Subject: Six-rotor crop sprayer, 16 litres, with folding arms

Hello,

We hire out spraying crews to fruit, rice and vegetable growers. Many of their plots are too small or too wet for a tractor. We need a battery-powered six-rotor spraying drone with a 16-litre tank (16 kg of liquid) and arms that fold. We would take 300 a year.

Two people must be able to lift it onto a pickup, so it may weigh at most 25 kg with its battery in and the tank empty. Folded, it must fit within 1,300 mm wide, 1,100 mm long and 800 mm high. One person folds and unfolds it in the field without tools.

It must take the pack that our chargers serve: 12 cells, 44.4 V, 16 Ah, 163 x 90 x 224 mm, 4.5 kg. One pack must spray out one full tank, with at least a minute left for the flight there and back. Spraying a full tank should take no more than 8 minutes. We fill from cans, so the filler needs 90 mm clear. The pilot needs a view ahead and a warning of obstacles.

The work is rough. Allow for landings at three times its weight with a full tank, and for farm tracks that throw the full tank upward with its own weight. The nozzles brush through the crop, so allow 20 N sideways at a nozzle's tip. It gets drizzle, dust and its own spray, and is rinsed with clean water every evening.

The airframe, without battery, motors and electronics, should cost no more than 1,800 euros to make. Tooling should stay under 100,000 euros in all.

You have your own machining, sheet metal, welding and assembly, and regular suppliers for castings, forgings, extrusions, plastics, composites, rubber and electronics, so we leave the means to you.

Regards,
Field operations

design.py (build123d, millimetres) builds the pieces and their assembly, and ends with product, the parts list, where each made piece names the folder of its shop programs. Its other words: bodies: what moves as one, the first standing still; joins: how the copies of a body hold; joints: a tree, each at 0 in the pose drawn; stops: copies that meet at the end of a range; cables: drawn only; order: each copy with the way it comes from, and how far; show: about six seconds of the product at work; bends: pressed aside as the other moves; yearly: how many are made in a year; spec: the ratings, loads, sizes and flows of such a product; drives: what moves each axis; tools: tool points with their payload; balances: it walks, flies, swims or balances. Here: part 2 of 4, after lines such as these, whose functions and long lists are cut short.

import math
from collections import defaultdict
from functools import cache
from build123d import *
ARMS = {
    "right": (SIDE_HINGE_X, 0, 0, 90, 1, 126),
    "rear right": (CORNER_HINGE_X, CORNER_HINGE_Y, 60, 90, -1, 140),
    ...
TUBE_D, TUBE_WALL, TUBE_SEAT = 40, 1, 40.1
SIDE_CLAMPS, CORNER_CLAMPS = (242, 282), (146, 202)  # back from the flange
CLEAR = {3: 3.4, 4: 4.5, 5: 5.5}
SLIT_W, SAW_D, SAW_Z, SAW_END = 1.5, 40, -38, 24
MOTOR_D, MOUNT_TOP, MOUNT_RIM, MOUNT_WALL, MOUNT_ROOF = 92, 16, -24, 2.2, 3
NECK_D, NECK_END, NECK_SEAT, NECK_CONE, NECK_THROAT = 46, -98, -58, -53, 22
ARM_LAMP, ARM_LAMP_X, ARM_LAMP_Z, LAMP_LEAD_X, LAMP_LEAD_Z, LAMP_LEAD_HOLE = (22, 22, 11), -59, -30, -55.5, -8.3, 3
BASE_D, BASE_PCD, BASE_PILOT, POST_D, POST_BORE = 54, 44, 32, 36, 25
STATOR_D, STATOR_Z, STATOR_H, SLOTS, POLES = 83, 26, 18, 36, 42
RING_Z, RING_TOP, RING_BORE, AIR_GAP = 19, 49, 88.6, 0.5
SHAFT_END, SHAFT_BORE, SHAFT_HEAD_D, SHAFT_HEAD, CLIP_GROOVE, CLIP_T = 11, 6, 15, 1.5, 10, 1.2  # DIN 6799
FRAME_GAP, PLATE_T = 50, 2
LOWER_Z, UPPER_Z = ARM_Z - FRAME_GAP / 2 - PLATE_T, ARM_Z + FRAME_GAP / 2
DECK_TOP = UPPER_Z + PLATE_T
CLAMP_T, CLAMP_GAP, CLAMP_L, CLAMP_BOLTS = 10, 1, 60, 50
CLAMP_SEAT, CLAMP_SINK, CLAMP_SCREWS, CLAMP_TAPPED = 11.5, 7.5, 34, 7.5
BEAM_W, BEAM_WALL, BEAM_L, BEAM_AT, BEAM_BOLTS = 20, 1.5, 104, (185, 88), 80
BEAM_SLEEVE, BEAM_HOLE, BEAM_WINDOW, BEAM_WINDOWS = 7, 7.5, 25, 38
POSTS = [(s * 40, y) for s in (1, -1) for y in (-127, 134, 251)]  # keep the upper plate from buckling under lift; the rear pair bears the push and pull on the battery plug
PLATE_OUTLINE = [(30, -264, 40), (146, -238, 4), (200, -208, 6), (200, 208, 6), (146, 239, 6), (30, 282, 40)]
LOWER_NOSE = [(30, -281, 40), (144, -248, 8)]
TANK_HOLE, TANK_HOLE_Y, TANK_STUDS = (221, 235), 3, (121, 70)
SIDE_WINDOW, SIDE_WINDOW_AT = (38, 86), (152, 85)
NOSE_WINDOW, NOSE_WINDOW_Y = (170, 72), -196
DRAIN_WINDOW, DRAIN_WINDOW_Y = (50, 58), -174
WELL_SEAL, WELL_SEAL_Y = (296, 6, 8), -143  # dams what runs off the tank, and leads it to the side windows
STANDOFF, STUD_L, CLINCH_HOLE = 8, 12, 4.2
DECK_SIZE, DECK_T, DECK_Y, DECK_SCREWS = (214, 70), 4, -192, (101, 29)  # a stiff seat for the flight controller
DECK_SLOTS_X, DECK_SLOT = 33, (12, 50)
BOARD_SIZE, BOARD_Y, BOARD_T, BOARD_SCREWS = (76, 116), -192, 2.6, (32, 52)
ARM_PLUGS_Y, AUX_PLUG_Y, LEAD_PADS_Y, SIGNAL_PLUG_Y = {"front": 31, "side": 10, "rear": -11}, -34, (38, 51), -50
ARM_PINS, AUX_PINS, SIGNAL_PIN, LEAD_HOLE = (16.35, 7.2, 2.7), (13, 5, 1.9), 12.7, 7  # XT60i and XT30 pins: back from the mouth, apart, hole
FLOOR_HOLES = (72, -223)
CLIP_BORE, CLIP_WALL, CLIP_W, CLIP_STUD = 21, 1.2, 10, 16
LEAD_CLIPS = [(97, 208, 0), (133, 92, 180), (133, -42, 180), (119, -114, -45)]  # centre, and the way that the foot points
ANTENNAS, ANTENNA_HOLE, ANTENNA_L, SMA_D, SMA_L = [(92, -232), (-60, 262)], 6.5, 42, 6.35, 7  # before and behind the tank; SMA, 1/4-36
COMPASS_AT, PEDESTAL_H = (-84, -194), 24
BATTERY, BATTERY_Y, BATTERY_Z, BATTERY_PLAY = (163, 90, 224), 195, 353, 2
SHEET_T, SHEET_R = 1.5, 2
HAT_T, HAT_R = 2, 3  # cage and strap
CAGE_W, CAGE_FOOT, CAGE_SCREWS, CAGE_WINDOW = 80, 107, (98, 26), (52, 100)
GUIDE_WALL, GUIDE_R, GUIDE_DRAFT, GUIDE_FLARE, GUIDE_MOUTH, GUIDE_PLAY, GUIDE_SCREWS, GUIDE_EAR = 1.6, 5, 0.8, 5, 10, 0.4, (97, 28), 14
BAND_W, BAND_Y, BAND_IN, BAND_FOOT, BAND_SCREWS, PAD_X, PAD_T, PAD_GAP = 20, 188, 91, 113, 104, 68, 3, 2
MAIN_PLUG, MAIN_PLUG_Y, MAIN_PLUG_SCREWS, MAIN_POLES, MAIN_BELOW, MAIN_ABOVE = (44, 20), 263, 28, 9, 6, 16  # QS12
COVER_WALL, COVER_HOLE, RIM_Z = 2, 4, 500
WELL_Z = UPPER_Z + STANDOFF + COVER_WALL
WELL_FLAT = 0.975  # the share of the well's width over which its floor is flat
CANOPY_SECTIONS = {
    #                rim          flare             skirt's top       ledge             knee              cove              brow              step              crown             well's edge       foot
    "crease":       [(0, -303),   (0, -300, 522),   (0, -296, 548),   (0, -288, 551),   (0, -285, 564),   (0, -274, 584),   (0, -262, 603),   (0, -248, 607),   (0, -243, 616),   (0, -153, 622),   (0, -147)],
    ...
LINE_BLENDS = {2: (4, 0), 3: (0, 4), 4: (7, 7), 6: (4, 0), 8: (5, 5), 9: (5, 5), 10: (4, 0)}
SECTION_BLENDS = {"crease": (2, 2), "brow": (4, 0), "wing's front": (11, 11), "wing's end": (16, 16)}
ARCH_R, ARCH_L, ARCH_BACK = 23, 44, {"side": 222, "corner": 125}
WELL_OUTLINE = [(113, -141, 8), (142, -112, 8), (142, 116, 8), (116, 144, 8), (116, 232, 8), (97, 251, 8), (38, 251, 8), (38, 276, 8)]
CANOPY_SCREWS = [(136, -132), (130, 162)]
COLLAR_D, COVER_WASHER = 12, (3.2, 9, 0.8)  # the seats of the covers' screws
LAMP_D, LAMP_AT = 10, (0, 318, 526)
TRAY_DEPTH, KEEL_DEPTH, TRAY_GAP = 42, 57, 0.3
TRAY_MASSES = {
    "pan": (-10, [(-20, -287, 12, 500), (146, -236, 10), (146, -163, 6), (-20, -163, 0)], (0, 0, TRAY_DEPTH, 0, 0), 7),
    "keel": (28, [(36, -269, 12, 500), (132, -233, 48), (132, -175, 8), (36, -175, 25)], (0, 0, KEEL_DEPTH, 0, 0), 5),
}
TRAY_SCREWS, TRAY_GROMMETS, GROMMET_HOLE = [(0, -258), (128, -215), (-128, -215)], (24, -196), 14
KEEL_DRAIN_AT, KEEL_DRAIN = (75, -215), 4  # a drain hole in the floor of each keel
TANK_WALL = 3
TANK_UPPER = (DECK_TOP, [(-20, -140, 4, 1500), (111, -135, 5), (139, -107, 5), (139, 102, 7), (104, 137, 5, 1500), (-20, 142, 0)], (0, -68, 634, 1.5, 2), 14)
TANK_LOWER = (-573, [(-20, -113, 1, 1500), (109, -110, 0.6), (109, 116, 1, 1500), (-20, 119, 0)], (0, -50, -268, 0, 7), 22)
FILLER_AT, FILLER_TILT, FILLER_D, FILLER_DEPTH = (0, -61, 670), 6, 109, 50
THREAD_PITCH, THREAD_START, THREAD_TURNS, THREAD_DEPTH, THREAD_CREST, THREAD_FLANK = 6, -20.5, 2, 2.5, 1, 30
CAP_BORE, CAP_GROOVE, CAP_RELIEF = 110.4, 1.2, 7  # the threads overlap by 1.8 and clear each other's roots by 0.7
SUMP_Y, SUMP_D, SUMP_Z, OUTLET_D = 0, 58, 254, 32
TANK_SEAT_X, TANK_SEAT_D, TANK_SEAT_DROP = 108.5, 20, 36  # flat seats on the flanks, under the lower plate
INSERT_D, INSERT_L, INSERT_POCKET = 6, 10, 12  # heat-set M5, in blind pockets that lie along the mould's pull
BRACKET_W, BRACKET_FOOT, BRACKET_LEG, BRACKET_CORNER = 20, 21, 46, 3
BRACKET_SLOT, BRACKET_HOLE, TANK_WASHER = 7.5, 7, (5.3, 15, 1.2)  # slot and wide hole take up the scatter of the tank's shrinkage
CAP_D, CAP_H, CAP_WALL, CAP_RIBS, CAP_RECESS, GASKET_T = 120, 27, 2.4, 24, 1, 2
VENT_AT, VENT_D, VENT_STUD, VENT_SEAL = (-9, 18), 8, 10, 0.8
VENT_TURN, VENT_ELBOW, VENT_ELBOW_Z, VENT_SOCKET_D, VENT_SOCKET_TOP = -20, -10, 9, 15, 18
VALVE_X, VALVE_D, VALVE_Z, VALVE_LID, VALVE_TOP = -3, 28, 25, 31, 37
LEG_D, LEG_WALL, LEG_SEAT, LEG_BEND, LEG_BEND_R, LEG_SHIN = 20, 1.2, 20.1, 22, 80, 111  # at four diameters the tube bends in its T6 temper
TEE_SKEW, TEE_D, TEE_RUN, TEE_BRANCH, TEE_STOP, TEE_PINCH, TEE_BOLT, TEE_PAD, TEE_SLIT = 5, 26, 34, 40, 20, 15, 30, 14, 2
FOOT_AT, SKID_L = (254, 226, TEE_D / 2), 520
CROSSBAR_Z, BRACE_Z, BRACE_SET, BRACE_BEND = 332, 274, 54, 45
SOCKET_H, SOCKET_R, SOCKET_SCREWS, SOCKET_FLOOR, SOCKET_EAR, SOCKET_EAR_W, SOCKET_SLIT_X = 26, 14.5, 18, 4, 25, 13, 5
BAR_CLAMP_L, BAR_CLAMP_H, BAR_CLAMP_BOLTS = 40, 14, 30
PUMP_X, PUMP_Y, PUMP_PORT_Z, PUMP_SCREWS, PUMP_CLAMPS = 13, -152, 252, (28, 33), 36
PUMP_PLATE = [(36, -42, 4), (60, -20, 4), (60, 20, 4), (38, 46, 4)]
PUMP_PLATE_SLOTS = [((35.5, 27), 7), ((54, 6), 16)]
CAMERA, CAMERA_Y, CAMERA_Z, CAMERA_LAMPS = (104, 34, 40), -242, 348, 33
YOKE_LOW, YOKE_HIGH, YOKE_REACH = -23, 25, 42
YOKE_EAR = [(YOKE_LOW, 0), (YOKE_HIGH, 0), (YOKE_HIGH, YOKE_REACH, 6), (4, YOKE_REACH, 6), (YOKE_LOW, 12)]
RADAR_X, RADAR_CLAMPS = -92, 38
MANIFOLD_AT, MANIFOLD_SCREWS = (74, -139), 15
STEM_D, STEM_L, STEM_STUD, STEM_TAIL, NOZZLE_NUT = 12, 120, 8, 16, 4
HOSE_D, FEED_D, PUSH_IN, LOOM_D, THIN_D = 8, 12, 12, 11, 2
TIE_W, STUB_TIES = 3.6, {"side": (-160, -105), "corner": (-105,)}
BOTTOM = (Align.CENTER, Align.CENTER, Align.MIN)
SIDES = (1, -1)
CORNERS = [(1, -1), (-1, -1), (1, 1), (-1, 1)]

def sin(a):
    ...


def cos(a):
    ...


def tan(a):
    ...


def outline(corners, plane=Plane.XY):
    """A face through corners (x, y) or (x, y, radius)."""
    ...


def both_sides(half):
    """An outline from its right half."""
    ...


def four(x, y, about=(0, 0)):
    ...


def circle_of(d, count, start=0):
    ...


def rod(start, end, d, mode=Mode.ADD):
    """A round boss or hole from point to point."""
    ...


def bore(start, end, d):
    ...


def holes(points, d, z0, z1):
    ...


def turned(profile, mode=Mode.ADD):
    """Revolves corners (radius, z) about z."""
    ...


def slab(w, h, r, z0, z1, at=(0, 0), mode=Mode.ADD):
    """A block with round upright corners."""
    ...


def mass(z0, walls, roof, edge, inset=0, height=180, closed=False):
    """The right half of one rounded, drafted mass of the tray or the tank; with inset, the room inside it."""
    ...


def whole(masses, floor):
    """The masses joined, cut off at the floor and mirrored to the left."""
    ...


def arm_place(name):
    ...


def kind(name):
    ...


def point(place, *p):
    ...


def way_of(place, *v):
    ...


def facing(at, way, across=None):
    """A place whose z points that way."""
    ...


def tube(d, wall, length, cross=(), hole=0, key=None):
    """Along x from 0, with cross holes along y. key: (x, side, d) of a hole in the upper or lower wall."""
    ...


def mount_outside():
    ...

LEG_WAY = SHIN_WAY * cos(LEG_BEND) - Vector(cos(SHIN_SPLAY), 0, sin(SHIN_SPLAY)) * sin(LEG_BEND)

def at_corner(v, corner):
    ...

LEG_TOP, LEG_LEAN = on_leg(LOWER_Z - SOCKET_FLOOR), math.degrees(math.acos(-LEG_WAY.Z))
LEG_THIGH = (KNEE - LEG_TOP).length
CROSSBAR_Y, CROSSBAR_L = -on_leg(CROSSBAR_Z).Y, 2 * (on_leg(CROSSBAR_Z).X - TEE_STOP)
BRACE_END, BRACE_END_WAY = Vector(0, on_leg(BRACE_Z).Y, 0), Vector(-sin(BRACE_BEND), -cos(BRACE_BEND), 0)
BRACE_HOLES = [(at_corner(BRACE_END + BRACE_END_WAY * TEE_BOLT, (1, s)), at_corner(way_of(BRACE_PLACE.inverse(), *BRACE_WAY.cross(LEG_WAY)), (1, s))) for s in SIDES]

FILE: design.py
BRACE_PATH = [at_corner(BRACE_END + BRACE_END_WAY * run, (1, s)) for s, run in ((1, TEE_STOP), (1, BRACE_SET / sin(BRACE_BEND)), (-1, BRACE_SET / sin(BRACE_BEND)), (-1, TEE_STOP))]
LEG_PATH = [Vector(0, 0, 0), Vector(0, 0, -LEG_THIGH), Vector(0, 0, -LEG_THIGH) + Vector(sin(LEG_BEND), 0, -cos(LEG_BEND)) * (LEG_SHIN - TEE_STOP)]
LEG_HOLE = (LEG_PATH[1] + Vector(sin(LEG_BEND), 0, -cos(LEG_BEND)) * (LEG_SHIN - TEE_BOLT), Vector(cos(LEG_BEND), 0, sin(LEG_BEND)))


def bent_tube(path, cross):
    with BuildPart() as part:
        with BuildLine():
            FilletPolyline(*path, radius=LEG_BEND_R)
        with BuildSketch(Plane(path[0], z_dir=path[1] - path[0])):
            Circle(LEG_D / 2)
            Circle(LEG_D / 2 - LEG_WALL, mode=Mode.SUBTRACT)
        sweep()
        for at, way in cross:
            bore(at - way * LEG_D, at + way * LEG_D, CLEAR[4])
    return part.part


def make_leg():
    return bent_tube(LEG_PATH, [LEG_HOLE])


def make_side_brace():
    return bent_tube(BRACE_PATH, BRACE_HOLES)


CROSSBAR_HOLES = [TEE_BOLT - TEE_STOP, CROSSBAR_L - TEE_BOLT + TEE_STOP]


def make_crossbar():
    return tube(LEG_D, LEG_WALL, CROSSBAR_L, CROSSBAR_HOLES, CLEAR[4])


def make_skid():
    return tube(LEG_D, LEG_WALL, SKID_L)


TEE_RUN_WAY = Vector(sin(TEE_SKEW), cos(TEE_SKEW), 0)


def tee_outside():
    with BuildPart() as part:
        rod(TEE_RUN_WAY * -TEE_RUN / 2, TEE_RUN_WAY * TEE_RUN / 2, TEE_D)
        rod((0, 0, 0), (TEE_BRANCH, 0, 0), TEE_D - 0.4)
        with Locations([Pos(x, 0, 0) * Rot(turn, 0, 0) for x in (TEE_PINCH, TEE_BOLT) for turn in (0, 180)]):
            Cone(5.5, 5, TEE_PAD, align=BOTTOM)
    return part.part


def tee_branch_room():
    """The branch's socket, cored on toward the run, and the slit."""
    with BuildPart() as part:
        rod((0, 0, 0), (TEE_STOP, 0, 0), LEG_D - 2)
        bore(TEE_RUN_WAY * -TEE_RUN, TEE_RUN_WAY * TEE_RUN, TEE_D - 1.2)
        rod((TEE_STOP, 0, 0), (TEE_BRANCH, 0, 0), LEG_SEAT)
        with Locations((TEE_BRANCH / 2 + 2, 0, 0)):
            Box(TEE_BRANCH, 2 * TEE_RUN, TEE_SLIT)
    return part.part


def make_tee():
    """The branch lies along x. One bolt pinches the tube in the run; the other goes through the tube in the branch."""
    with BuildPart() as part:
        add(tee_outside())
        bore(TEE_RUN_WAY * -TEE_RUN, TEE_RUN_WAY * TEE_RUN, LEG_SEAT)
        add(tee_branch_room(), mode=Mode.SUBTRACT)
        holes([(TEE_PINCH, 0), (TEE_BOLT, 0)], CLEAR[4], -TEE_PAD, TEE_PAD)
    return part.part


SOCKET_WAY = Vector(sin(LEG_LEAN), 0, -cos(LEG_LEAN))
SOCKET_SEAT = Vector(0, 0, -SOCKET_FLOOR)
SOCKET_PINCH = Vector(SOCKET_EAR - 5.5, 0, -SOCKET_H + 8)
SOCKET_HOLES = [(0, s * SOCKET_SCREWS) for s in SIDES]


def make_leg_socket():
    """Hangs from z = 0; the leg leans out toward +x."""
    w, r = SOCKET_EAR_W / 2, SOCKET_R
    half = [(SOCKET_EAR, w, 2), (r - 1, w, 4.5), (r - 2, r - 2, 8), (0, SOCKET_SCREWS + 7, 4.5), (-r + 1.5, r - 4, 12)]
    with BuildPart() as part:
        extrude(outline(half + [(x, -y, k) for x, y, k in reversed(half)]), -SOCKET_H)
        bore(SOCKET_SEAT, SOCKET_SEAT + SOCKET_WAY * 2 * SOCKET_H, LEG_SEAT)
        with Locations((SOCKET_EAR / 2 + SOCKET_SLIT_X, 0, 0)):
            Box(SOCKET_EAR, SLIT_W, 3 * SOCKET_H, mode=Mode.SUBTRACT)
        holes(SOCKET_HOLES, 4, -10, 0)
        holes(SOCKET_HOLES, 3.3, -13, 0)
        bore(SOCKET_PINCH, SOCKET_PINCH - Vector(0, r, 0), CLEAR[4])
        bore(SOCKET_PINCH, SOCKET_PINCH + Vector(0, r, 0), 4)
    return part.part


def socket_place(corner):
    top, way = at_corner(LEG_TOP, corner), at_corner(LEG_WAY, corner)
    return Pos(top.X, top.Y, LOWER_Z) * Rot(0, 0, math.degrees(math.atan2(way.Y, way.X)))


def clamp_places(name):
    return [arm_place(name) * Pos(-back, 0, 0) for back in (SIDE_CLAMPS if kind(name) == "side" else CORNER_CLAMPS)]


def plan_of(place, x, y):
    return tuple(point(place, x, y, 0))[:2]


LOWER_CLAMP_BOLTS, UPPER_CLAMP_BOLTS = ([plan_of(p, 0, s * apart / 2) for name in ARMS for p in clamp_places(name) for s in SIDES] for apart in (CLAMP_BOLTS, CLAMP_SCREWS))
SLEEVE_BOLTS = [(x, y + s * BEAM_BOLTS / 2) for x, y in four(*BEAM_AT) for s in SIDES]
LEG_BOLTS = [plan_of(socket_place(c), *h) for c in CORNERS for h in SOCKET_HOLES]
TANK_BOLTS = four(*TANK_STUDS)
CAGE_BOLTS = four(*CAGE_SCREWS, (0, BATTERY_Y))
BAND_BOLTS = [(s * BAND_SCREWS, BAND_Y) for s in SIDES]
GUIDE_HOLES = [(s * GUIDE_SCREWS[0], s * GUIDE_SCREWS[1]) for s in SIDES]
GUIDE_BOLTS = [(x, BATTERY_Y + y) for x, y in GUIDE_HOLES]
CLIP_PLACES = [Pos(x, y, LOWER_Z + PLATE_T) * Rot(0, 0, way) for x, y, way in LEAD_CLIPS]
CLIP_BOLTS = [plan_of(p, CLIP_STUD, 0) for p in CLIP_PLACES]
CANOPY_BOLTS = [(s * x, y) for x, y in CANOPY_SCREWS for s in SIDES]
DECK_BOLTS = four(*DECK_SCREWS, (0, DECK_Y))
BOARD_BOLTS = four(*BOARD_SCREWS, (0, BOARD_Y))
PLUG_BOLTS = [(s * MAIN_PLUG_SCREWS, MAIN_PLUG_Y) for s in SIDES]
MANIFOLD_BOLTS = [(MANIFOLD_AT[0], MANIFOLD_AT[1] + s * MANIFOLD_SCREWS) for s in SIDES]
FLOOR_WAYS = [(s * FLOOR_HOLES[0], FLOOR_HOLES[1]) for s in SIDES]
BAY = [size + BATTERY_PLAY for size in BATTERY[:2]]


def frame_plate(half):
    with BuildPart() as part:
        extrude(outline(both_sides(half)), PLATE_T)
        slab(*TANK_HOLE, 20, 0, PLATE_T, (0, TANK_HOLE_Y), Mode.SUBTRACT)
        slab(*[size + 2 * (GUIDE_WALL + GUIDE_DRAFT) + GUIDE_PLAY for size in BAY], GUIDE_R + GUIDE_WALL, 0, PLATE_T, (0, BATTERY_Y), Mode.SUBTRACT)
        for at in four(*SIDE_WINDOW_AT):
            slab(*SIDE_WINDOW, 10, 0, PLATE_T, at, Mode.SUBTRACT)
        holes(SLEEVE_BOLTS, CLEAR[4], 0, PLATE_T)
    return part.part


def make_lower_plate():
    with BuildPart() as part:
        add(frame_plate(LOWER_NOSE + PLATE_OUTLINE[2:]))
        slab(*DRAIN_WINDOW, 10, 0, PLATE_T, (0, DRAIN_WINDOW_Y), Mode.SUBTRACT)
        holes(LOWER_CLAMP_BOLTS + LEG_BOLTS + POSTS, CLEAR[4], 0, PLATE_T)
        holes(CAGE_BOLTS + CLIP_BOLTS + TANK_BOLTS, 4, 0, PLATE_T)
        holes(ANTENNAS, ANTENNA_HOLE, 0, PLATE_T)
        holes(BOARD_BOLTS + TRAY_SCREWS + MANIFOLD_BOLTS, CLINCH_HOLE, 0, PLATE_T)
        holes(FLOOR_WAYS, GROMMET_HOLE, 0, PLATE_T)
    return part.part


def make_upper_plate():
    with BuildPart() as part:
        add(frame_plate(PLATE_OUTLINE))
        slab(*NOSE_WINDOW, 12, 0, PLATE_T, (0, NOSE_WINDOW_Y), Mode.SUBTRACT)
        slab(MAIN_PLUG[0] + 0.4, MAIN_PLUG[1] + 0.4, 2, 0, PLATE_T, (0, MAIN_PLUG_Y), Mode.SUBTRACT)
        holes(UPPER_CLAMP_BOLTS, CLEAR[4], 0, PLATE_T)
        holes(BAND_BOLTS + GUIDE_BOLTS + POSTS, 4, 0, PLATE_T)
        holes(CANOPY_BOLTS + DECK_BOLTS + PLUG_BOLTS, CLINCH_HOLE, 0, PLATE_T)
    return part.part


def make_electronics_deck():
    with BuildPart() as part:
        slab(*DECK_SIZE, 6, 0, DECK_T)
        for s in SIDES:
            slab(*DECK_SLOT, 5, 0, DECK_T, (s * DECK_SLOTS_X, 0), Mode.SUBTRACT)
        holes(four(*DECK_SCREWS), CLEAR[3], 0, DECK_T)
    return part.part


def make_distribution_board():
    with BuildPart() as part:
        slab(*BOARD_SIZE, 4, 0, BOARD_T)
        holes(four(*BOARD_SCREWS), 3.2, 0, BOARD_T)
        for y, (back, apart, d) in [(y, ARM_PINS) for y in ARM_PLUGS_Y.values()] + [(AUX_PLUG_Y, AUX_PINS)]:
            holes(four(BOARD_SIZE[0] / 2 - back, apart / 2, (0, y)), d, 0, BOARD_T)
        with BuildSketch():
            with Locations([(s * (BOARD_SIZE[0] / 2 - SIGNAL_PIN), y) for s in SIDES for y in ARM_PLUGS_Y.values()]):
                SlotOverall(2, 1, rotation=90)
        extrude(amount=BOARD_T, mode=Mode.SUBTRACT)
        holes([(0, y) for y in LEAD_PADS_Y], LEAD_HOLE, 0, BOARD_T)
    return part.part


CAGE_IN = BAY[0] / 2 + 1
CAGE_DEPTH, BAND_DEPTH = LOWER_Z - BATTERY_Z, BATTERY_Z + BATTERY[2] + PAD_GAP - DECK_TOP


def hat(depth, width, x, foot):
    """A strip bent to a hat: its floor on z = 0, its feet's far faces at z = depth + HAT_T."""
    t, r, top = HAT_T, HAT_R, depth + HAT_T
    half = [(x + t, 0, r + t), (x + t, top - t, r), (foot, top - t), (foot, top), (x, top, r + t), (x, t, r)]
    with BuildPart() as part:
        extrude(outline(both_sides(half), Plane.XZ), width / 2, both=True)
    return part.part


def make_battery_cage():
    with BuildPart() as part:
        add(hat(CAGE_DEPTH, CAGE_W, CAGE_IN, CAGE_FOOT))
        slab(*CAGE_WINDOW[::-1], 10, 0, HAT_T, mode=Mode.SUBTRACT)
        with BuildSketch(Plane.YZ):
            with Locations((0, CAGE_DEPTH / 2)):
                RectangleRounded(*CAGE_WINDOW, 10)
        extrude(amount=CAGE_FOOT, both=True, mode=Mode.SUBTRACT)
        holes(four(*CAGE_SCREWS), CLEAR[4], 0, 2 * CAGE_DEPTH)
    return part.part


def make_battery_strap():
    with BuildPart() as part:
        add(hat(BAND_DEPTH, BAND_W, BAND_IN, BAND_FOOT))
        holes([(s * BAND_SCREWS, 0) for s in SIDES], CLEAR[4], 0, 2 * BAND_DEPTH)
    return part.part


GUIDE_THROAT = DECK_TOP - LOWER_Z


def funnel(wall):
    """From the lower plate's underside up through both plates, flared above them."""
    with BuildPart() as part:
        for z, out in ((0, wall), (GUIDE_THROAT, wall + GUIDE_DRAFT), (GUIDE_THROAT + GUIDE_MOUTH, wall + GUIDE_FLARE)):
            x, y = (size / 2 + out for size in BAY)
            add(outline(both_sides([(x, -y, GUIDE_R + out), (x, y, GUIDE_R + out)]), Plane.XY.offset(z)))
        loft(ruled=True)
    return part.part


def guide_ears(z, height, taper=0):
    """The outline of both ears, raised from that level."""
    with BuildPart() as part:
        with BuildSketch(Plane.XY.offset(z)):
            with Locations([(x - math.copysign(GUIDE_EAR, x), y) for x, y in GUIDE_HOLES]):
                RectangleRounded(3 * GUIDE_EAR, GUIDE_EAR, 3)
        extrude(amount=height, taper=taper)
    return part.part


def guide_notches():
    """The flare is open above the ears, so that the core can form them."""
    return guide_ears(GUIDE_THROAT + PLATE_T, GUIDE_MOUTH - PLATE_T, -3)


def make_battery_guide():
    """One smooth wall through both plates, so that the pack meets no edge on its way down."""
    outside, room, ears, notches = funnel(GUIDE_WALL), funnel(0), guide_ears(GUIDE_THROAT, PLATE_T), guide_notches()
    with BuildPart() as part:
        add([outside, ears])
        add([room, notches], mode=Mode.SUBTRACT)
        holes(GUIDE_HOLES, CLEAR[4], GUIDE_THROAT, GUIDE_THROAT + PLATE_T)
    return part.part


BAR_BOLTS = four(PUMP_CLAMPS, BAR_CLAMP_BOLTS / 2)


def make_pump_plate():
    with BuildPart() as part:
        extrude(outline(both_sides(PUMP_PLATE)), PLATE_T)
        holes(BAR_BOLTS + four(*PUMP_SCREWS), CLEAR[4], 0, PLATE_T)
        with BuildSketch():
            with Locations([Pos(s * 45, 29) * Rot(0, 0, -s * 50) for s in SIDES]):
                SlotOverall(18, 4)
            for (x, y), length in PUMP_PLATE_SLOTS:
                with Locations([(s * x, y) for s in SIDES]):
                    SlotOverall(length, 3, rotation=90)
        extrude(amount=PLATE_T, mode=Mode.SUBTRACT)
    return part.part


YOKE_IN = CAMERA[0] / 2
YOKE_PIVOT = (CAMERA_Z - CROSSBAR_Z, CROSSBAR_Y - BAR_CLAMP_H - CAMERA_Y)


def make_camera_yoke():
    """Its back lies on z = 0 and its ears stand toward +z; y is up on the craft."""
    t, r, x = SHEET_T, SHEET_R, YOKE_IN
    with BuildPart() as part:
        extrude(outline(both_sides([(x + t, 0, r + t), (x + t, YOKE_REACH), (x, YOKE_REACH), (x, t, r)]), Plane.XZ.offset(-YOKE_HIGH)), YOKE_HIGH - YOKE_LOW)
        extrude(outline(YOKE_EAR, Plane.YZ), 2 * x, both=True, mode=Mode.INTERSECT)
        holes(BAR_BOLTS, CLEAR[4], 0, t)
        bore((-2 * x, *YOKE_PIVOT), (2 * x, *YOKE_PIVOT), CLEAR[4])
    return part.part


# ---------------------------------------------------------------- covers and tank


def tightened(points, blends):
    """The corners of a blended line, with a further point beside each whose blend is tight."""
    out = [points[0]]
    for k, (a, b) in enumerate(zip(points, points[1:])):
        on, back = (min(2 * reach / (b - a).length, 0.45) for reach in (blends.get(k, (0, 0))[1], blends.get(k + 1, (0, 0))[0]))
        out += [a + (b - a) * on] * bool(on) + [b - (b - a) * back] * bool(back) + [b]
    return out


def patches(net):
    """The poles of one patch about each corner of the net, which is a ring of sections; neighbours meet without a crease."""
    def spans(line):
        ends = [line[0], *((a + b) / 2 for a, b in zip(line[1:-2], line[2:-1])), line[-1]]
        return list(zip(ends, line[1:-1], ends[1:]))
    ring = [spans(section) for section in net]
    return [[[[(p + q) / 2 for p, q in zip(a, b)], list(b), [(p + q) / 2 for p, q in zip(b, c)]] for a, b, c in zip(before, here, after)]
            for before, here, after in zip(ring[-1:] + ring, ring, ring[1:] + ring[:1])]


def patch_middle(poles):
    """A patch's middle, and the way out of it there."""
    rows, columns = ([(a + b * 2 + c) / 4 for a, b, c in lines] for lines in (poles, zip(*poles)))
    return (rows[0] + rows[1] * 2 + rows[2]) / 4, (rows[2] - rows[0]).cross(columns[2] - columns[0]).normalized()


@cache
def canopy_net(inset):
    """The corners that the outer skin is blended over; with inset, those of a skin so far inside it."""
    if not inset:
        names = list(CANOPY_SECTIONS)
        sections = [tightened([Vector(*s[0], RIM_Z), *map(Vector, s[1:-1]), Vector(*s[-1], WELL_Z)], LINE_BLENDS) for s in CANOPY_SECTIONS.values()]
        half = list(zip(*[tightened(line, {names.index(n): b for n, b in SECTION_BLENDS.items()}) for line in zip(*sections)]))
        ring = half + [[Vector(-p.X, p.Y, p.Z) for p in s] for s in half[-2:0:-1]]
        return [[*s, Vector(s[-1].X * WELL_FLAT, s[-1].Y * WELL_FLAT, WELL_Z)] for s in ring]
    outer = canopy_net(0)
    goals = [[at - out * inset for at, out in map(patch_middle, strip)] for strip in patches(outer)]
    net = outer
    for _ in range(8):
        net = [[s[0], *(p + goal - patch_middle(poles)[0] for p, goal, poles in zip(s[1:], wanted, strip)), s[-1]] for s, wanted, strip in zip(net, goals, patches(net))]
        for s, o in zip(net, outer):
            s[0] = s[1] + (o[0] - o[1]) * ((RIM_Z - s[1].Z) / (RIM_Z - o[1].Z))
            s[-2:] = [Vector(s[-2].X, s[-2].Y, WELL_Z - inset), o[-1] - Vector(0, 0, inset)]
    return net


def canopy_skin(inset, below=0):
    """The faces of one skin with the well's floor, and its rim; it runs on below the rim by so much."""
    strips = patches(canopy_net(inset))
    for strip in strips if below else ():
        strip.insert(0, [[a + (a - b) * (below / (b.Z - a.Z)), a] for a, b, _ in strip[0]])
    rim, floor = (Wire([Edge.make_bezier(*(row[k] for row in strip[k])) for strip in strips]) for k in (0, -1))
    return [*(Face.make_bezier_surface(poles) for strip in strips for poles in strip), Face(floor)], rim


def canopy_former(below):
    faces, rim = canopy_skin(COVER_WALL, below)
    return Solid(Shell([*faces, Face(rim)]))


def canopy_sheet():
    """As formed and trimmed at the rim."""
    (outer, rim), (inner, mouth) = canopy_skin(0), canopy_skin(COVER_WALL)
    return Solid(Shell([*outer, *inner, Face(rim, [mouth])]))


def arch_place(name):
    return arm_place(name) * Pos(-ARCH_BACK[kind(name)], 0, 0)


def make_canopy():
    with BuildPart() as part:
        add(canopy_sheet())
        arch = outline(both_sides([(ARCH_R, -2 * ARCH_R), (ARCH_R, ARCH_R, ARCH_R)]), Plane.YZ.offset(-ARCH_L / 2))
        add([Solid.extrude(arch, (ARCH_L, 0, 0)).moved(arch_place(name)) for name in ARMS], mode=Mode.SUBTRACT)
        extrude(outline(both_sides(WELL_OUTLINE), Plane.XY.offset(WELL_Z - 4)), 6, mode=Mode.SUBTRACT)
        holes(CANOPY_BOLTS, COVER_HOLE, WELL_Z - 4, WELL_Z + 1)
        bore(Vector(LAMP_AT) - Vector(0, 8, 0), Vector(LAMP_AT) + Vector(0, 8, 0), LAMP_D)
    return part.part


@cache
def tray_body(inset, floor=TRAY_GAP):
    return whole([mass(*m, inset) for m in TRAY_MASSES.values()], floor)


GROMMETS = [(s * TRAY_GROMMETS[0], TRAY_GROMMETS[1]) for s in SIDES]
KEEL_DRAINS = [(s * KEEL_DRAIN_AT[0], KEEL_DRAIN_AT[1]) for s in SIDES]


def make_nose_tray():
    with BuildPart() as part:
        add(tray_body(0))
        add(tray_body(COVER_WALL, -5), mode=Mode.SUBTRACT)
        holes(TRAY_SCREWS, COVER_HOLE, TRAY_DEPTH - 5, TRAY_DEPTH + 1)
        holes(GROMMETS, GROMMET_HOLE, TRAY_DEPTH - 5, TRAY_DEPTH + 1)
        holes(KEEL_DRAINS, KEEL_DRAIN, KEEL_DEPTH - 5, KEEL_DEPTH + 1)
    return part.part


FILLER = Pos(*FILLER_AT) * Rot(FILLER_TILT, 0, 0)
BRACKETS = [Pos(i * TANK_SEAT_X, j * TANK_STUDS[1], LOWER_Z) * Rot(0, 0, 90 - 90 * i) * Rot(180, 0, 0) for i, j in CORNERS]
TANK_SEATS = [place * Pos(0, 0, TANK_SEAT_DROP) * Rot(0, 90, 0) for place in BRACKETS]
BRACKET_STUD = TANK_STUDS[0] - TANK_SEAT_X

@cache
def tank_body(inset, beyond=0):
    """The tank's outside, or with inset its room; the filler neck runs on by beyond."""
    upper, lower = mass(*TANK_UPPER, inset, closed=True), mass(*TANK_LOWER, inset, height=330).mirror(Plane.XY)
    body = whole([upper, lower], 200)
    with BuildPart() as part:
        add(body)
        rod(point(FILLER, 0, 0, -FILLER_DEPTH), point(FILLER, 0, 0, beyond), FILLER_D - 2 * inset)
        r = SUMP_D / 2 - inset
        revolve(Pos(0, SUMP_Y, 0) * outline([(0, SUMP_Z + inset), (r, SUMP_Z + inset, 7 - inset), (r, SUMP_Z + 40), (0, SUMP_Z + 40)], Plane.XZ), Axis((0, SUMP_Y, 0), (0, 0, 1)))
        if inset:
            shoulder = part.faces().filter_by(Plane.XY).filter_by_position(Axis.Z, DECK_TOP, DECK_TOP + inset + 0.1)[0].inner_wires()[0].edges()
            sump = [e for e in part.edges() if abs(math.hypot((e @ 0.5).X, (e @ 0.5).Y - SUMP_Y) - r) < 0.01 and (e @ 0.5).Z > SUMP_Z + 12]
            fillet([*shoulder, *sump], inset)
    return part.part


def ridge(root, tip, z, turns):
    """A right-hand trapezoid that stands out from a radius, is tip wide at its top and starts at z."""
    side = tip / 2 + (THREAD_DEPTH + 0.3) * tan(THREAD_FLANK)
    start = outline([(root - 0.3, z - side), (root + THREAD_DEPTH, z - tip / 2), (root + THREAD_DEPTH, z + tip / 2), (root - 0.3, z + side)], Plane.XZ)
    return Solid.sweep(start, Wire([Edge.make_helix(THREAD_PITCH, turns * THREAD_PITCH, root, (0, 0, z))]), is_frenet=True)


def filler_thread():
    return ridge(FILLER_D / 2, THREAD_CREST, THREAD_START, THREAD_TURNS).moved(FILLER)


def tank_seats():
    r = TANK_SEAT_D / 2
    with BuildPart() as part:
        turned([(0, 0), (r, 0), (r + 2, -2), (0, -2)])
    return [place * part.part for place in TANK_SEATS]


def insert_pockets(wall=0):
    """The room of the four inserts; with wall, the skin that closes over them."""
    r, floor = INSERT_D / 2 + wall, -INSERT_POCKET - wall
    with BuildPart() as part:
        turned([(0, 0), (r, 0), (r, floor, 1 + wall), (0, floor)])
    return [place * part.part for place in TANK_SEATS]


def tank_room():
    """The right half of the room inside, rounded where the powder flows into the neck."""
    with BuildPart() as part:
        add(tank_body(TANK_WALL, 5))
        split(bisect_by=Plane.YZ)
        on_neck = [(e, point(FILLER.inverse(), *(e @ 0.5))) for e in part.edges()]
        fillet([e for e, p in on_neck if p.X > 1 and p.Z < 0 and abs(math.hypot(p.X, p.Y) - FILLER_D / 2 + TANK_WALL) < 0.01 and e.length > FILLER_DEPTH], TANK_WALL)
    return part.part


def make_tank():
    room = tank_room()
    with BuildPart() as part:
        add(tank_body(0))
        add([filler_thread(), *tank_seats()])
        for half in (room, room.mirror(Plane.YZ)):
            add(half, mode=Mode.SUBTRACT)
        add(insert_pockets(TANK_WALL))
        add(insert_pockets(), mode=Mode.SUBTRACT)
        holes([(0, SUMP_Y)], OUTLET_D, SUMP_Z - 1, SUMP_Z + 5)
    return part.part


def make_tank_bracket():
    """Holds the tank down on its shoulder. The foot lies on z = 0, and the leg's back at x = 0."""
    t, r = SHEET_T, SHEET_R
    with BuildPart() as part:
        extrude(outline([(0, 0, r + t), (BRACKET_FOOT, 0), (BRACKET_FOOT, t), (t, t, r), (t, BRACKET_LEG), (0, BRACKET_LEG)], Plane.XZ), BRACKET_W / 2, both=True)
        fillet(part.edges().filter_by(Axis.Z).group_by(Axis.X)[-1] + part.edges().filter_by(Axis.X).group_by(Axis.Z)[-1], BRACKET_CORNER)
        with BuildSketch():
            with Locations((BRACKET_STUD, 0)):
                SlotOverall(BRACKET_SLOT, CLEAR[4])
        extrude(amount=t, mode=Mode.SUBTRACT)
        bore((0, 0, TANK_SEAT_DROP), (t, 0, TANK_SEAT_DROP), BRACKET_HOLE)
    return part.part


def cap_outside():
    r, top = CAP_D / 2, CAP_WALL + CAP_RECESS
    with BuildPart() as part:
        turned([(0, top - CAP_H), (r, top - CAP_H), (r - CAP_H * tan(1), top, 2), (r - 6, top), (r - 7, CAP_WALL), (0, CAP_WALL)])
        with Locations((0, 0, top - CAP_H)):
            with PolarLocations(r - 3.6, CAP_RIBS):
                Cone(4.8, 4, CAP_H - 4, align=BOTTOM)
    return part.part


CAP_MOUTH, CAP_ROOT = CAP_WALL + CAP_RECESS - CAP_H, CAP_BORE / 2 + THREAD_DEPTH
RELIEF_D, RELIEF_Z = 2 * CAP_ROOT + 0.2, -GASKET_T - CAP_RELIEF
THREAD_CHAMFER = (RELIEF_D - CAP_BORE) / 2  # at both ends, so that the thread starts blunt
THREAD_PLAY = (CAP_GROOVE - THREAD_CREST) / 2 + (CAP_BORE - FILLER_D) / 2 * tan(THREAD_FLANK)
CAP_THREAD_Z = THREAD_START - GASKET_T + THREAD_PLAY - 0.05  # the gasket lifts the cap on to the neck's lower flank


def cap_blank(bore_r=CAP_BORE / 2, draft=0):
    with BuildPart() as part:
        add(cap_outside())
        turned([(0, CAP_MOUTH), (bore_r + THREAD_CHAMFER, CAP_MOUTH), (bore_r, CAP_MOUTH + THREAD_CHAMFER), (bore_r + CAP_MOUTH * tan(draft), 0), (0, 0)], Mode.SUBTRACT)
        holes([VENT_AT], VENT_D, -1, CAP_H)
    return part.part


def make_tank_cap():
    """The inside of its top lies on z = 0."""
    with BuildPart() as part:
        add(cap_blank())
        r, c = RELIEF_D / 2, THREAD_CHAMFER
        turned([(0, RELIEF_Z - c), (r - c, RELIEF_Z - c), (r, RELIEF_Z), (r, -GASKET_T), (0, -GASKET_T)], Mode.SUBTRACT)
        for turn in range(-1, THREAD_TURNS + 1):
            add(ridge(CAP_BORE / 2, CAP_GROOVE, CAP_THREAD_Z + turn * THREAD_PITCH, 1), mode=Mode.SUBTRACT)
    return part.part


# ---------------------------------------------------------------- bought parts

HEADS = {"ISO4762": {3: (5.5, 3, 2.5), 4: (7, 4, 3), 5: (8.5, 5, 4)}, "ISO7380": {3: (5.7, 1.65, 2), 4: (7.6, 2.2, 2.5), 5: (9.5, 2.75, 3)}}
NUTS = {4: (7, 3.2, 5), 5: (8, 4.7, 6.2)}


def hexagon(flats, z0, z1, mode=Mode.ADD):
    extrude(outline(circle_of(flats / cos(30), 6), Plane.XY.offset(z0)), z1 - z0, mode=mode)


def make_screw(standard, d, length):
    across, high, key = HEADS[standard][d]
    r = across / 2
    head = [(r, 0.9 * high), (0.9 * r, high)] if standard == "ISO4762" else [(r, 0.15 * high), (0.85 * r, 0.55 * high), (0.45 * r, high)]
    with BuildPart() as part:
        turned([(0, -length), (d / 2, -length), (d / 2, 0), (r, 0), *head, (0, high)])
        hexagon(key, 0.45 * high, high, Mode.SUBTRACT)
    return part.part


def make_locknut(d):
    flats, body, high = NUTS[d]
    with BuildPart() as part:
        hexagon(flats, 0, body)
        turned([(0, body), (0.47 * flats, body), (0.4 * flats, high), (0, high)])
        holes([(0, 0)], d, 0, high)
    return part.part


def make_ring(inside, outside, z0, z1):
    with BuildPart() as part:
        turned([(inside / 2, z0), (outside / 2, z0), (outside / 2, z1), (inside / 2, z1)])
    return part.part


def make_turned(*profile):
    with BuildPart() as part:
        turned(list(profile))
    return part.part


def make_clinch_nut():
    return make_turned((1.5, -0.9), (CLINCH_HOLE / 2, -0.9), (CLINCH_HOLE / 2, 0), (3.15, 0), (3.15, 1.5), (1.5, 1.5))


def make_plain_nut(d, flats, high):
    with BuildPart() as part:
        hexagon(flats, 0, high)
        holes([(0, 0)], d, 0, high)
    return part.part


def make_shaft_clip():
    with BuildPart() as part:
        turned([(CLIP_GROOVE / 2, 0), (10, 0), (10, CLIP_T), (CLIP_GROOVE / 2, CLIP_T)])
        with Locations((10, 0, 0)):
            Box(20, 8.4, 5, mode=Mode.SUBTRACT)
    return part.part


def make_stator():
    r, z0, z1 = STATOR_D / 2, STATOR_Z, STATOR_Z + STATOR_H
    with BuildPart() as part:
        turned([(POST_D / 2, z0), (29, z0), (30, z0 - 3.5), (39, z0 - 3.5), (40, z0), (r, z0), (r, z1), (40, z1), (39, z1 + 3.5), (30, z1 + 3.5), (29, z1), (POST_D / 2, z1)])
        with Locations((0, 0, (z0 + z1) / 2)):
            with PolarLocations(r - 4, SLOTS, 5):
                Box(16, 0.8, STATOR_H + 10, mode=Mode.SUBTRACT)
    return part.part


def make_magnet_ring():
    bore_r = STATOR_D / 2 + AIR_GAP
    with BuildPart() as part:
        turned([(RING_BORE / 2, RING_Z), (MOTOR_D / 2, RING_Z), (MOTOR_D / 2, RING_TOP), (RING_BORE / 2, RING_TOP)])
        with Locations((0, 0, STATOR_Z)):
            with PolarLocations(bore_r + 1.3, POLES):
                Box(2.6, 5, STATOR_H, align=BOTTOM)
    return part.part


CONTROLLER_H, CONTROLLER_R, THROAT_BUSH_X = 20, 34.5, -47


def make_motor_controller():
    """Potted; the loom enters the block at its -x side."""
    with BuildPart() as part:
        turned([(0, 0), (CONTROLLER_R, 0), (CONTROLLER_R, CONTROLLER_H, 1), (0, CONTROLLER_H)])
        slab(12, 16, 2, CONTROLLER_H, CONTROLLER_H + 10, (7 - CONTROLLER_R, 0))
    return part.part


def make_box(w, h, high, r=3):
    """A cased electronic unit."""
    with BuildPart() as part:
        slab(w, h, r, 0, high)
        chamfer(part.edges().group_by(Axis.Z)[-1], 1)
    return part.part


def make_socket(w, depth, high):
    """A keyed socket that stands on z = 0 and opens toward +x at x = 0."""
    with BuildPart() as part:
        extrude(outline([(-w / 2, 0), (w / 2, 0), (w / 2, high), (-w / 2, high)], Plane.YZ), -depth)
        extrude(plug_nose(w, high), -7, mode=Mode.SUBTRACT)
    return part.part


def plug_nose(w, high):
    y, z = w / 2 - 1, high - 1
    return outline([(-y, 1), (y - 1.5, 1), (y, 2.5), (y, z - 1.2), (y - 1.5, z), (-y, z)], Plane.YZ)


def make_plug(w, grip, high):
    with BuildPart() as part:
        extrude(outline([(-w / 2, 0, 1), (w / 2, 0, 1), (w / 2, high, 1), (-w / 2, high, 1)], Plane.YZ), grip)
        extrude(plug_nose(w, high), -7)
    return part.part


def make_battery():
    w, d, h = BATTERY
    with BuildPart() as part:
        slab(w, d, 6, 0, h)
        chamfer(part.edges().group_by(Axis.Z)[0] + part.edges().group_by(Axis.Z)[-1], 2)
        handle = [(55, h - 1), (55, h + 26, 12), (-55, h + 26, 12), (-55, h - 1), (-47, h - 1), (-47, h + 19, 6), (47, h + 19, 6), (47, h - 1)]
        extrude(outline(handle, Plane.XZ.offset(18)), 16)
    return part.part


def make_battery_socket():
    with BuildPart() as part:
        slab(*MAIN_PLUG, 2, -MAIN_BELOW, MAIN_ABOVE)
        slab(2 * MAIN_PLUG_SCREWS + 9, MAIN_PLUG[1], 3, 0, 3)
        slab(MAIN_PLUG[0] - 4, MAIN_PLUG[1] - 4, 3, 0, MAIN_ABOVE, mode=Mode.SUBTRACT)
        holes([(s * MAIN_PLUG_SCREWS, 0) for s in SIDES], CLEAR[3], 0, 3)
    return part.part


def make_battery_plug():
    with BuildPart() as part:
        slab(MAIN_PLUG[0] - 4, MAIN_PLUG[1] - 4, 3, 0, MAIN_ABOVE)
        slab(*MAIN_PLUG, 4, MAIN_ABOVE, 2 * MAIN_ABOVE)
    return part.part


CLIP_Z = CLIP_BORE / 2 + CLIP_WALL


def make_lead_clip():
    """Lies on z = 0 round the leads, which run along y; its foot points to +x."""
    with BuildPart() as part:
        rod((0, -CLIP_W / 2, CLIP_Z), (0, CLIP_W / 2, CLIP_Z), 2 * CLIP_Z)
        slab(CLIP_STUD + CLIP_W, CLIP_W, 2, 0, 2 * CLIP_WALL, (CLIP_STUD / 2, 0))
        bore((0, -CLIP_W, CLIP_Z), (0, CLIP_W, CLIP_Z), CLIP_BORE)
        holes([(CLIP_STUD, 0)], CLEAR[4], 0, 2 * CLIP_WALL)
    return part.part


def make_radio_antenna():
    """Hangs from z = 0 on its bulkhead thread."""
    return make_turned((0, -ANTENNA_L), (4, -ANTENNA_L, 3), (5, -10), (5, 0), (SMA_D / 2, 0), (SMA_D / 2, SMA_L), (0, SMA_L))


def make_antenna_pedestal():
    return make_turned((0, 0), (15, 0), (15, 2), (4, 3), (4, PEDESTAL_H - 3), (15, PEDESTAL_H - 2), (15, PEDESTAL_H), (0, PEDESTAL_H))


def make_arm_lamp():
    """Its back fits the motor mount's neck."""
    with BuildPart() as part:
        slab(*ARM_LAMP[:2], 5, ARM_LAMP_Z, ARM_LAMP_Z + ARM_LAMP[2], (ARM_LAMP_X, 0))
        fillet(part.edges().group_by(Axis.Z)[0], 4)
        add(mount_outside(), mode=Mode.SUBTRACT)
    return part.part


PUMP_FEET = CROSSBAR_Y + BAR_CLAMP_H + PLATE_T - PUMP_Y
PUMP_TOP, PUMP_PORT, PUMP_HEAD_SCREW = 160, 32, (4, -25, 2)


def make_pump():
    """Upright, head down; z = 0 on the ports' axis."""
    head_screw = make_screw("ISO7380", 3, 4)
    with BuildPart() as part:
        slab(52, 50, 8, -14, 34)
        slab(58, 26, 4, -19, -14, (-14, -10))
        turned([(0, 34), (24, 34), (24, 100), (22.5, 102), (22.5, PUMP_TOP, 4), (0, PUMP_TOP)])
        rod((-PUMP_PORT, 0, 0), (PUMP_PORT, 0, 0), 16)
        add(facing(PUMP_HEAD_SCREW, (0, -1, 0)) * head_screw)
        for s in SIDES:
            z = CROSSBAR_Z - PUMP_PORT_Z + s * PUMP_SCREWS[1]
            slab(2 * PUMP_SCREWS[0] + 12, 12, 2, z - 6, z + 6, (0, PUMP_FEET + 6))
        for x, z in four(*PUMP_SCREWS, (0, CROSSBAR_Z - PUMP_PORT_Z)):
            bore((x, PUMP_FEET, z), (x, PUMP_FEET + 12, z), 4)
        bore((-PUMP_PORT, 0, 0), (PUMP_PORT, 0, 0), 9)
        turned([(0, 0), (3, 0), (3, 16), (12, 16), (12, 32), (4.03, 32), (4.03, 69.9), (15, 69.9), (15, 130.1), (4.03, 130.1), (4.03, 146), (0, 146)], Mode.SUBTRACT)
    return part.part


def make_pump_rotor():
    with BuildPart() as part:
        turned([(0, 18), (4, 18), (4, 70), (14.5, 70), (14.5, 130), (4, 130), (4, 145), (0, 145)])
        rod((1.5, 0, 19), (1.5, 0, 29), 18)
    return part.part


def make_pump_coupling():
    """Along z from the pump's port."""
    return make_turned((4.5, 0), (8, 0), (8, -5.5), (11, -5.5), (11, 12), (9.5, 12), (9.5, 14), (11, 14), (11, 17), (6, 17), (6, 5), (4.5, 5))


ELBOW_RUN, ELBOW_OUT = 12, 24


def make_elbow():
    """Its stem goes into a coupling along -z; its own socket opens toward +x."""
    with BuildPart() as part:
        rod((0, 0, -12), (0, 0, 0), FEED_D)
        rod((0, 0, 0), (0, 0, ELBOW_RUN + 6), 18)
        rod((-6, 0, ELBOW_RUN), (ELBOW_OUT, 0, ELBOW_RUN), 20)
        bore((0, 0, -12), (0, 0, ELBOW_RUN + 3), 9)
        bore((0, 0, ELBOW_RUN), (ELBOW_OUT, 0, ELBOW_RUN), 8)
        bore((ELBOW_OUT - PUSH_IN, 0, ELBOW_RUN), (ELBOW_OUT, 0, ELBOW_RUN), FEED_D)
    return part.part


METER_L = 44


def make_flow_meter():
    with BuildPart() as part:
        rod((-12, 0, 0), (0, 0, 0), FEED_D)
        rod((0, 0, 0), (METER_L, 0, 0), 17)
        rod((20, 0, -10), (20, 0, 12), 30)
        bore((-12, 0, 0), (METER_L, 0, 0), 8)
        bore((METER_L - PUSH_IN, 0, 0), (METER_L, 0, 0), FEED_D)
    return part.part


BOSS_D, BOSS_FLANGE, BOSS_IN = 44, 4, 7
OUTLET_DROP, OUTLET_OUT, OUTLET_THREAD, OUTLET_END, OUTLET_SEAL, STRAINER_THREAD, STRAINER_END = 15, 30, 24, 11, 1.7, 16, 19


def make_outlet_boss():
    """Spin-welded under the sump, whose underside lies on z = 0."""
    r, s = OUTLET_D / 2, OUTLET_THREAD / 2
    return make_turned((s, -BOSS_FLANGE), (BOSS_D / 2, -BOSS_FLANGE), (BOSS_D / 2, 0), (r, 0), (r, BOSS_IN - 1), (r - 1, BOSS_IN), (s, BOSS_IN))


def make_tank_outlet():
    """Screws into the boss from below and brings the strainer out with it; its elbow swivels. The boss's face lies on z = 0."""
    s, t = OUTLET_THREAD / 2, STRAINER_THREAD / 2
    with BuildPart() as part:
        turned([(0, STRAINER_END), (t, STRAINER_END), (t, OUTLET_END), (s, OUTLET_END), (s, -OUTLET_SEAL), (9, -OUTLET_SEAL), (9, -OUTLET_DROP - 8), (0, -OUTLET_DROP - 8)])
        hexagon(34, -6, -OUTLET_SEAL)
        rod((0, 0, -OUTLET_DROP), (OUTLET_OUT, 0, -OUTLET_DROP), 17)
        bore((OUTLET_OUT - PUSH_IN, 0, -OUTLET_DROP), (OUTLET_OUT, 0, -OUTLET_DROP), FEED_D)
        bore((0, 0, -OUTLET_DROP - 4.5), (0, 0, STRAINER_END), 10)
        bore((0, 0, -OUTLET_DROP), (OUTLET_OUT, 0, -OUTLET_DROP), 8)
    return part.part


def make_strainer():
    """Slim enough to pass the boss's thread; its foot lies on z = 0, and a mesh covers its holes."""
    with BuildPart() as part:
        turned([(0, 0), (10.5, 0), (10.5, 30, 3), (0, 30)])
        holes([(0, 0)], STRAINER_THREAD, 0, 27)
        for z in (12, 20):
            for x, y in circle_of(24, 6):
                bore((0, 0, z), (x, y, z), 5)
    return part.part


MANIFOLD_H, MANIFOLD_PORT, MANIFOLD_ROWS = 38, 22, (-9, -22)


def make_manifold():
    with BuildPart() as part:
        slab(14, 2 * MANIFOLD_SCREWS + 9, 4, -3, 0)
        slab(24, 18, 4, -MANIFOLD_H, 0)
        for z in MANIFOLD_ROWS:
            rod((-MANIFOLD_PORT, 0, z), (MANIFOLD_PORT, 0, z), 12)
            bore((-MANIFOLD_PORT, 0, z), (MANIFOLD_PORT, 0, z), 6)
            for s in SIDES:
                bore((s * (MANIFOLD_PORT - PUSH_IN), 0, z), (s * MANIFOLD_PORT, 0, z), HOSE_D)
        bore((0, 0, -MANIFOLD_H), (0, 0, -5), 8)
        bore((0, 0, -MANIFOLD_H), (0, 0, PUSH_IN - MANIFOLD_H), FEED_D)
        holes([(0, s * MANIFOLD_SCREWS) for s in SIDES], CLEAR[3], -3, 0)
    return part.part


NOZZLE_BARB, NOZZLE_L = (-26, 0, -17), 33


def make_nozzle_body():
    """Screws on the stem at z = 0; push-in port toward -x, drip stop toward +x."""
    z = NOZZLE_BARB[2]
    with BuildPart() as part:
        turned([(0, 0), (9, 0), (9, -8), (11, -10), (11, -NOZZLE_L), (0, -NOZZLE_L)])
        rod(NOZZLE_BARB, (0, 0, z), 13)
        rod((0, 0, z), (15, 0, z), 16)
        rod((15, 0, z), (24, 0, z), 24)
        holes([(0, 0)], STEM_STUD, -10, 0)
        bore(NOZZLE_BARB, (2, 0, z), 5)
        bore(NOZZLE_BARB, (NOZZLE_BARB[0] + PUSH_IN, 0, z), HOSE_D)
        holes([(0, 0)], 5, -NOZZLE_L, z)
    return part.part


def make_nozzle_cap():
    with BuildPart() as part:
        turned([(2.5, 0), (12, 0), (13, -2), (13, -13), (8, -16), (7, -21), (4, -24), (0.8, -24), (0.8, -21), (2.5, -19)])
        with Locations((0, 0, -7.5)):
            with PolarLocations(13, 6):
                Box(4, 3, 11)
    return part.part


def make_cable_tie():
    """Round an arm tube along z and the hose that lies on its -x side."""
    r, out = TUBE_D / 2, TUBE_D / 2 + HOSE_D + 0.4

    def loop(k):
        R, s, c = r + k, HOSE_D / 2 + 0.2 + k, out - HOSE_D / 2 - 0.2
        a = math.degrees(math.acos((R - s) / c))
        big, small = [Vector(-R * cos(a), j * R * sin(a)) for j in SIDES], [Vector(-c - s * cos(a), j * s * sin(a)) for j in SIDES]
        return Wire([Edge.make_three_point_arc(big[0], (R, 0), big[1]), Edge.make_line(big[1], small[1]), Edge.make_three_point_arc(small[1], (-c - s, 0), small[0]), Edge.make_line(small[0], big[0])])

    with BuildPart() as part:
        extrude(Face(loop(1), [loop(0)]), TIE_W / 2, both=True)
        with Locations((r + 2.2, 0, 0)):
            Box(3.4, 5, 5)
    return part.part


def make_vent():
    """The elbow under the breather valve; the cap's seal lies at z = 0."""
    x, z = VENT_ELBOW, VENT_ELBOW_Z
    socket = make_turned((0, 3), (VENT_SOCKET_D / 2, 3, 4), (VENT_SOCKET_D / 2, VENT_SOCKET_TOP), (0, VENT_SOCKET_TOP))
    with BuildPart() as part:
        turned([(0, -VENT_STUD), (3, -VENT_STUD), (3, -1.4), (VENT_D / 2 - 0.2, -1.4), (VENT_D / 2 - 0.2, 0), (6, 0), (6, 15, 3), (0, 15)])
        rod((0, 0, z), (x, 0, z), 11)
        add(Pos(x, 0, 0) * socket)
        holes([(0, 0)], 3, -VENT_STUD, z + 1)
        bore((0, 0, z), (x, 0, z), 2.8)
        holes([(x, 0)], 3, z - 1, VENT_SOCKET_TOP)
    return part.part


def make_vent_valve():
    """Stands on the elbow's socket; air comes in through its lid."""
    r = VALVE_D / 2
    lid = make_turned((0, VALVE_Z), (r, VALVE_Z), (r, VALVE_LID), (r + 1, VALVE_LID), (r + 1, VALVE_TOP, 4), (0, VALVE_TOP))
    with BuildPart() as part:
        for x, z, d in ((VENT_ELBOW, VENT_SOCKET_TOP, VENT_SOCKET_D), (VALVE_X, VALVE_Z, VALVE_D)):
            with BuildSketch(Plane.XY.offset(z)):
                with Locations((x, 0)):
                    Circle(d / 2)
        loft()
        add(Pos(VALVE_X, 0, 0) * lid)
        holes([(VENT_ELBOW, 0)], 3, VENT_SOCKET_TOP, VALVE_LID)
        holes([(VALVE_X, 0)], VALVE_D - 4, VALVE_Z + 1, VALVE_TOP - 2)  # the diaphragm's room
        holes([(VALVE_X, 0)], 3, VALVE_LID, VALVE_TOP)
    return part.part


def make_camera():
    """Looks along +z; y is up on the craft."""
    w, d, h = CAMERA
    with BuildPart() as part:
        slab(w, h, 8, -d / 2, d / 2)
        chamfer(part.edges().group_by(Axis.Z)[-1], 2)
        rod((0, 0, 0), (0, 0, d / 2 + 5), 24)
        holes([(0, 0)], 14, d / 2 + 3, d)
        holes([(s * CAMERA_LAMPS, 0) for s in SIDES], 22, d / 2 - 3, d)
        for s in SIDES:
            bore((s * w / 2, 0, 0), (s * (w / 2 - 9), 0, 0), 4)
    return part.part


RADAR_GLAND, RADAR_FLANGE, RADAR_EYES, RADAR_BOLTS = 58, 3.5, 32, four(RADAR_CLAMPS, BAR_CLAMP_BOLTS / 2)


def make_radar():
    """Looks along +z; y is up on the craft."""
    with BuildPart() as part:
        slab(64, 70, 5, 0, 20, (0, 6))
        chamfer(part.edges().group_by(Axis.Z)[-1], 2)
        slab(2 * RADAR_CLAMPS + 10, 62, 5, 0, RADAR_FLANGE, (0, 6))
        rod((0, 38, 10), (0, 48, 10), 15)
        rod((0, 48, 10), (0, RADAR_GLAND, 10), 11)
        holes(RADAR_BOLTS, CLEAR[4], 0, RADAR_FLANGE)
        holes([(s * RADAR_CLAMPS, RADAR_EYES) for s in SIDES], CLEAR[3], 0, RADAR_FLANGE)
    return part.part


def make_spacer():
    with BuildPart() as part:
        rod((0, 0, 0), (0, 0, TRAY_DEPTH - COVER_WALL), 8)
        rod((0, 0, 0), (0, 0, -6), 3)
        holes([(0, 0)], 3, TRAY_DEPTH - COVER_WALL - 9, TRAY_DEPTH)
    return part.part


def make_stub_bush():
    r = TUBE_D / 2 - TUBE_WALL
    return make_turned((r - 2, -5), (r - 0.3, -5), (r + 0.3, -4), (r + 0.3, 0), (TUBE_D / 2, 0), (TUBE_D / 2, 1.5), (r - 3, 1.5))


def make_beam_sleeve():
    with BuildPart() as part:
        rod((0, 0, 0), (0, 0, FRAME_GAP), BEAM_SLEEVE)
        for z in (0, FRAME_GAP - STUD_L):
            holes([(0, 0)], 4, z, z + STUD_L)
    return part.part


def make_well_seal():
    with BuildPart() as part:
        Box(*WELL_SEAL, align=BOTTOM)
    return part.part


def make_frame_post():
    with BuildPart() as part:
        hexagon(7, 0, FRAME_GAP)
        for z in (0, FRAME_GAP - STUD_L):
            holes([(0, 0)], 4, z, z + STUD_L)
    return part.part


def make_battery_pad():
    with BuildPart() as part:
        Box(BAND_W, BAND_W, PAD_T, align=BOTTOM)
    return part.part


def make_o_ring(inside, cord):
    with BuildPart() as part:
        Torus((inside + cord) / 2, cord / 2)
    return part.part


def make_throat_bush():
    way, r = LOOM_D / 2 + 0.1, NECK_THROAT / 2
    with BuildPart() as part:
        turned([(way, 0), (r + 2.2, 0), (r + 0.7, 2), (r + 0.5, 7), (way, 7)])
        holes([(LAMP_LEAD_Z, 0)], THIN_D + 0.2, 0, 7)
    return part.part


def make_grommet():
    r, t = GROMMET_HOLE / 2, COVER_WALL
    return make_turned((5, -t - 1.5), (r + 1, -t - 1.5), (r + 1, -t), (r, -t), (r, 0), (r + 2, 0), (r + 2, 1.5), (5, 1.5))


# ---------------------------------------------------------------- places and order of assembly

PLACES, BODIES, JOINS, ORDER, JOINTS, DRIVES, STOPS = defaultdict(list), defaultdict(list), [], [], [], [], []
UP, DOWN, OUT, BACK = (0, 0, 1), (0, 0, -1), (1, 0, 0), (-1, 0, 0)
FLIP = Rot(180, 0, 0)
SCREWS = {}


def enter(piece, place, body="frame"):
    PLACES[piece].append(place)
    BODIES[body].append(f"{piece}-{len(PLACES[piece])}")
    return BODIES[body][-1]


def put(steps, piece, place, body="frame", way=UP, travel=30, joins=(), **words):
    """Enters a copy and the step that brings it; way is in the copy's own axes."""
    name = enter(piece, place, body)
    straight = {"from": words.pop("from", way_of(place, *way)), "travel": travel}
    steps.append({"put": [name], **(words or straight)})
    JOINS.extend([name, other, how] for other, how in joins)
    return name


def screw(steps, head, d, length, place, body="frame"):
    # Every screw without a locknut is set with medium threadlocker, which no join names
    piece = f"{head} screw M{d}x{length}"
    SCREWS[piece] = f"{'ISO4762' if head == 'Cap' else 'ISO7380'} M{d}x{length}"
    return put(steps, piece, place, body, travel=length + 1)


def bolt(steps, head, d, length, place, grip, body="frame"):
    name = screw(steps, head, d, length, place, body)
    put(steps, f"Locknut M{d}", place * Pos(0, 0, -grip) * FLIP, body, travel=length - grip + 1)
    return name


def cover_screw(place):
    put(ORDER, "Cover washer", place, travel=5)
    screw(ORDER, "Button", 3, 8, place * Pos(0, 0, COVER_WASHER[2]))


def group(name, steps, into, way, travel):
    ORDER.append({"group": name, "steps": steps})
    into.append({"put": ["@" + name], "from": Vector(way), "travel": travel})


def across(place, x, y, z):
    """A screw's place at that point, with its head toward the nearer side of the arm."""
    return place * Pos(x, y, z) * Rot(-math.copysign(90, y), 0, 0)


def hinge(name, on, moves, place, axis, **words):
    JOINTS.append({"name": name, "type": "hinge", "on": on, "moves": moves, "at": place.position, "axis": way_of(place, *axis), **words})


def tee_place(at, branch, run):
    """A tee on a tube that runs through at, its branch pointing the given way."""
    run = run if run.dot(branch) > 0 else -run
    return facing(at, branch.cross(run), branch)
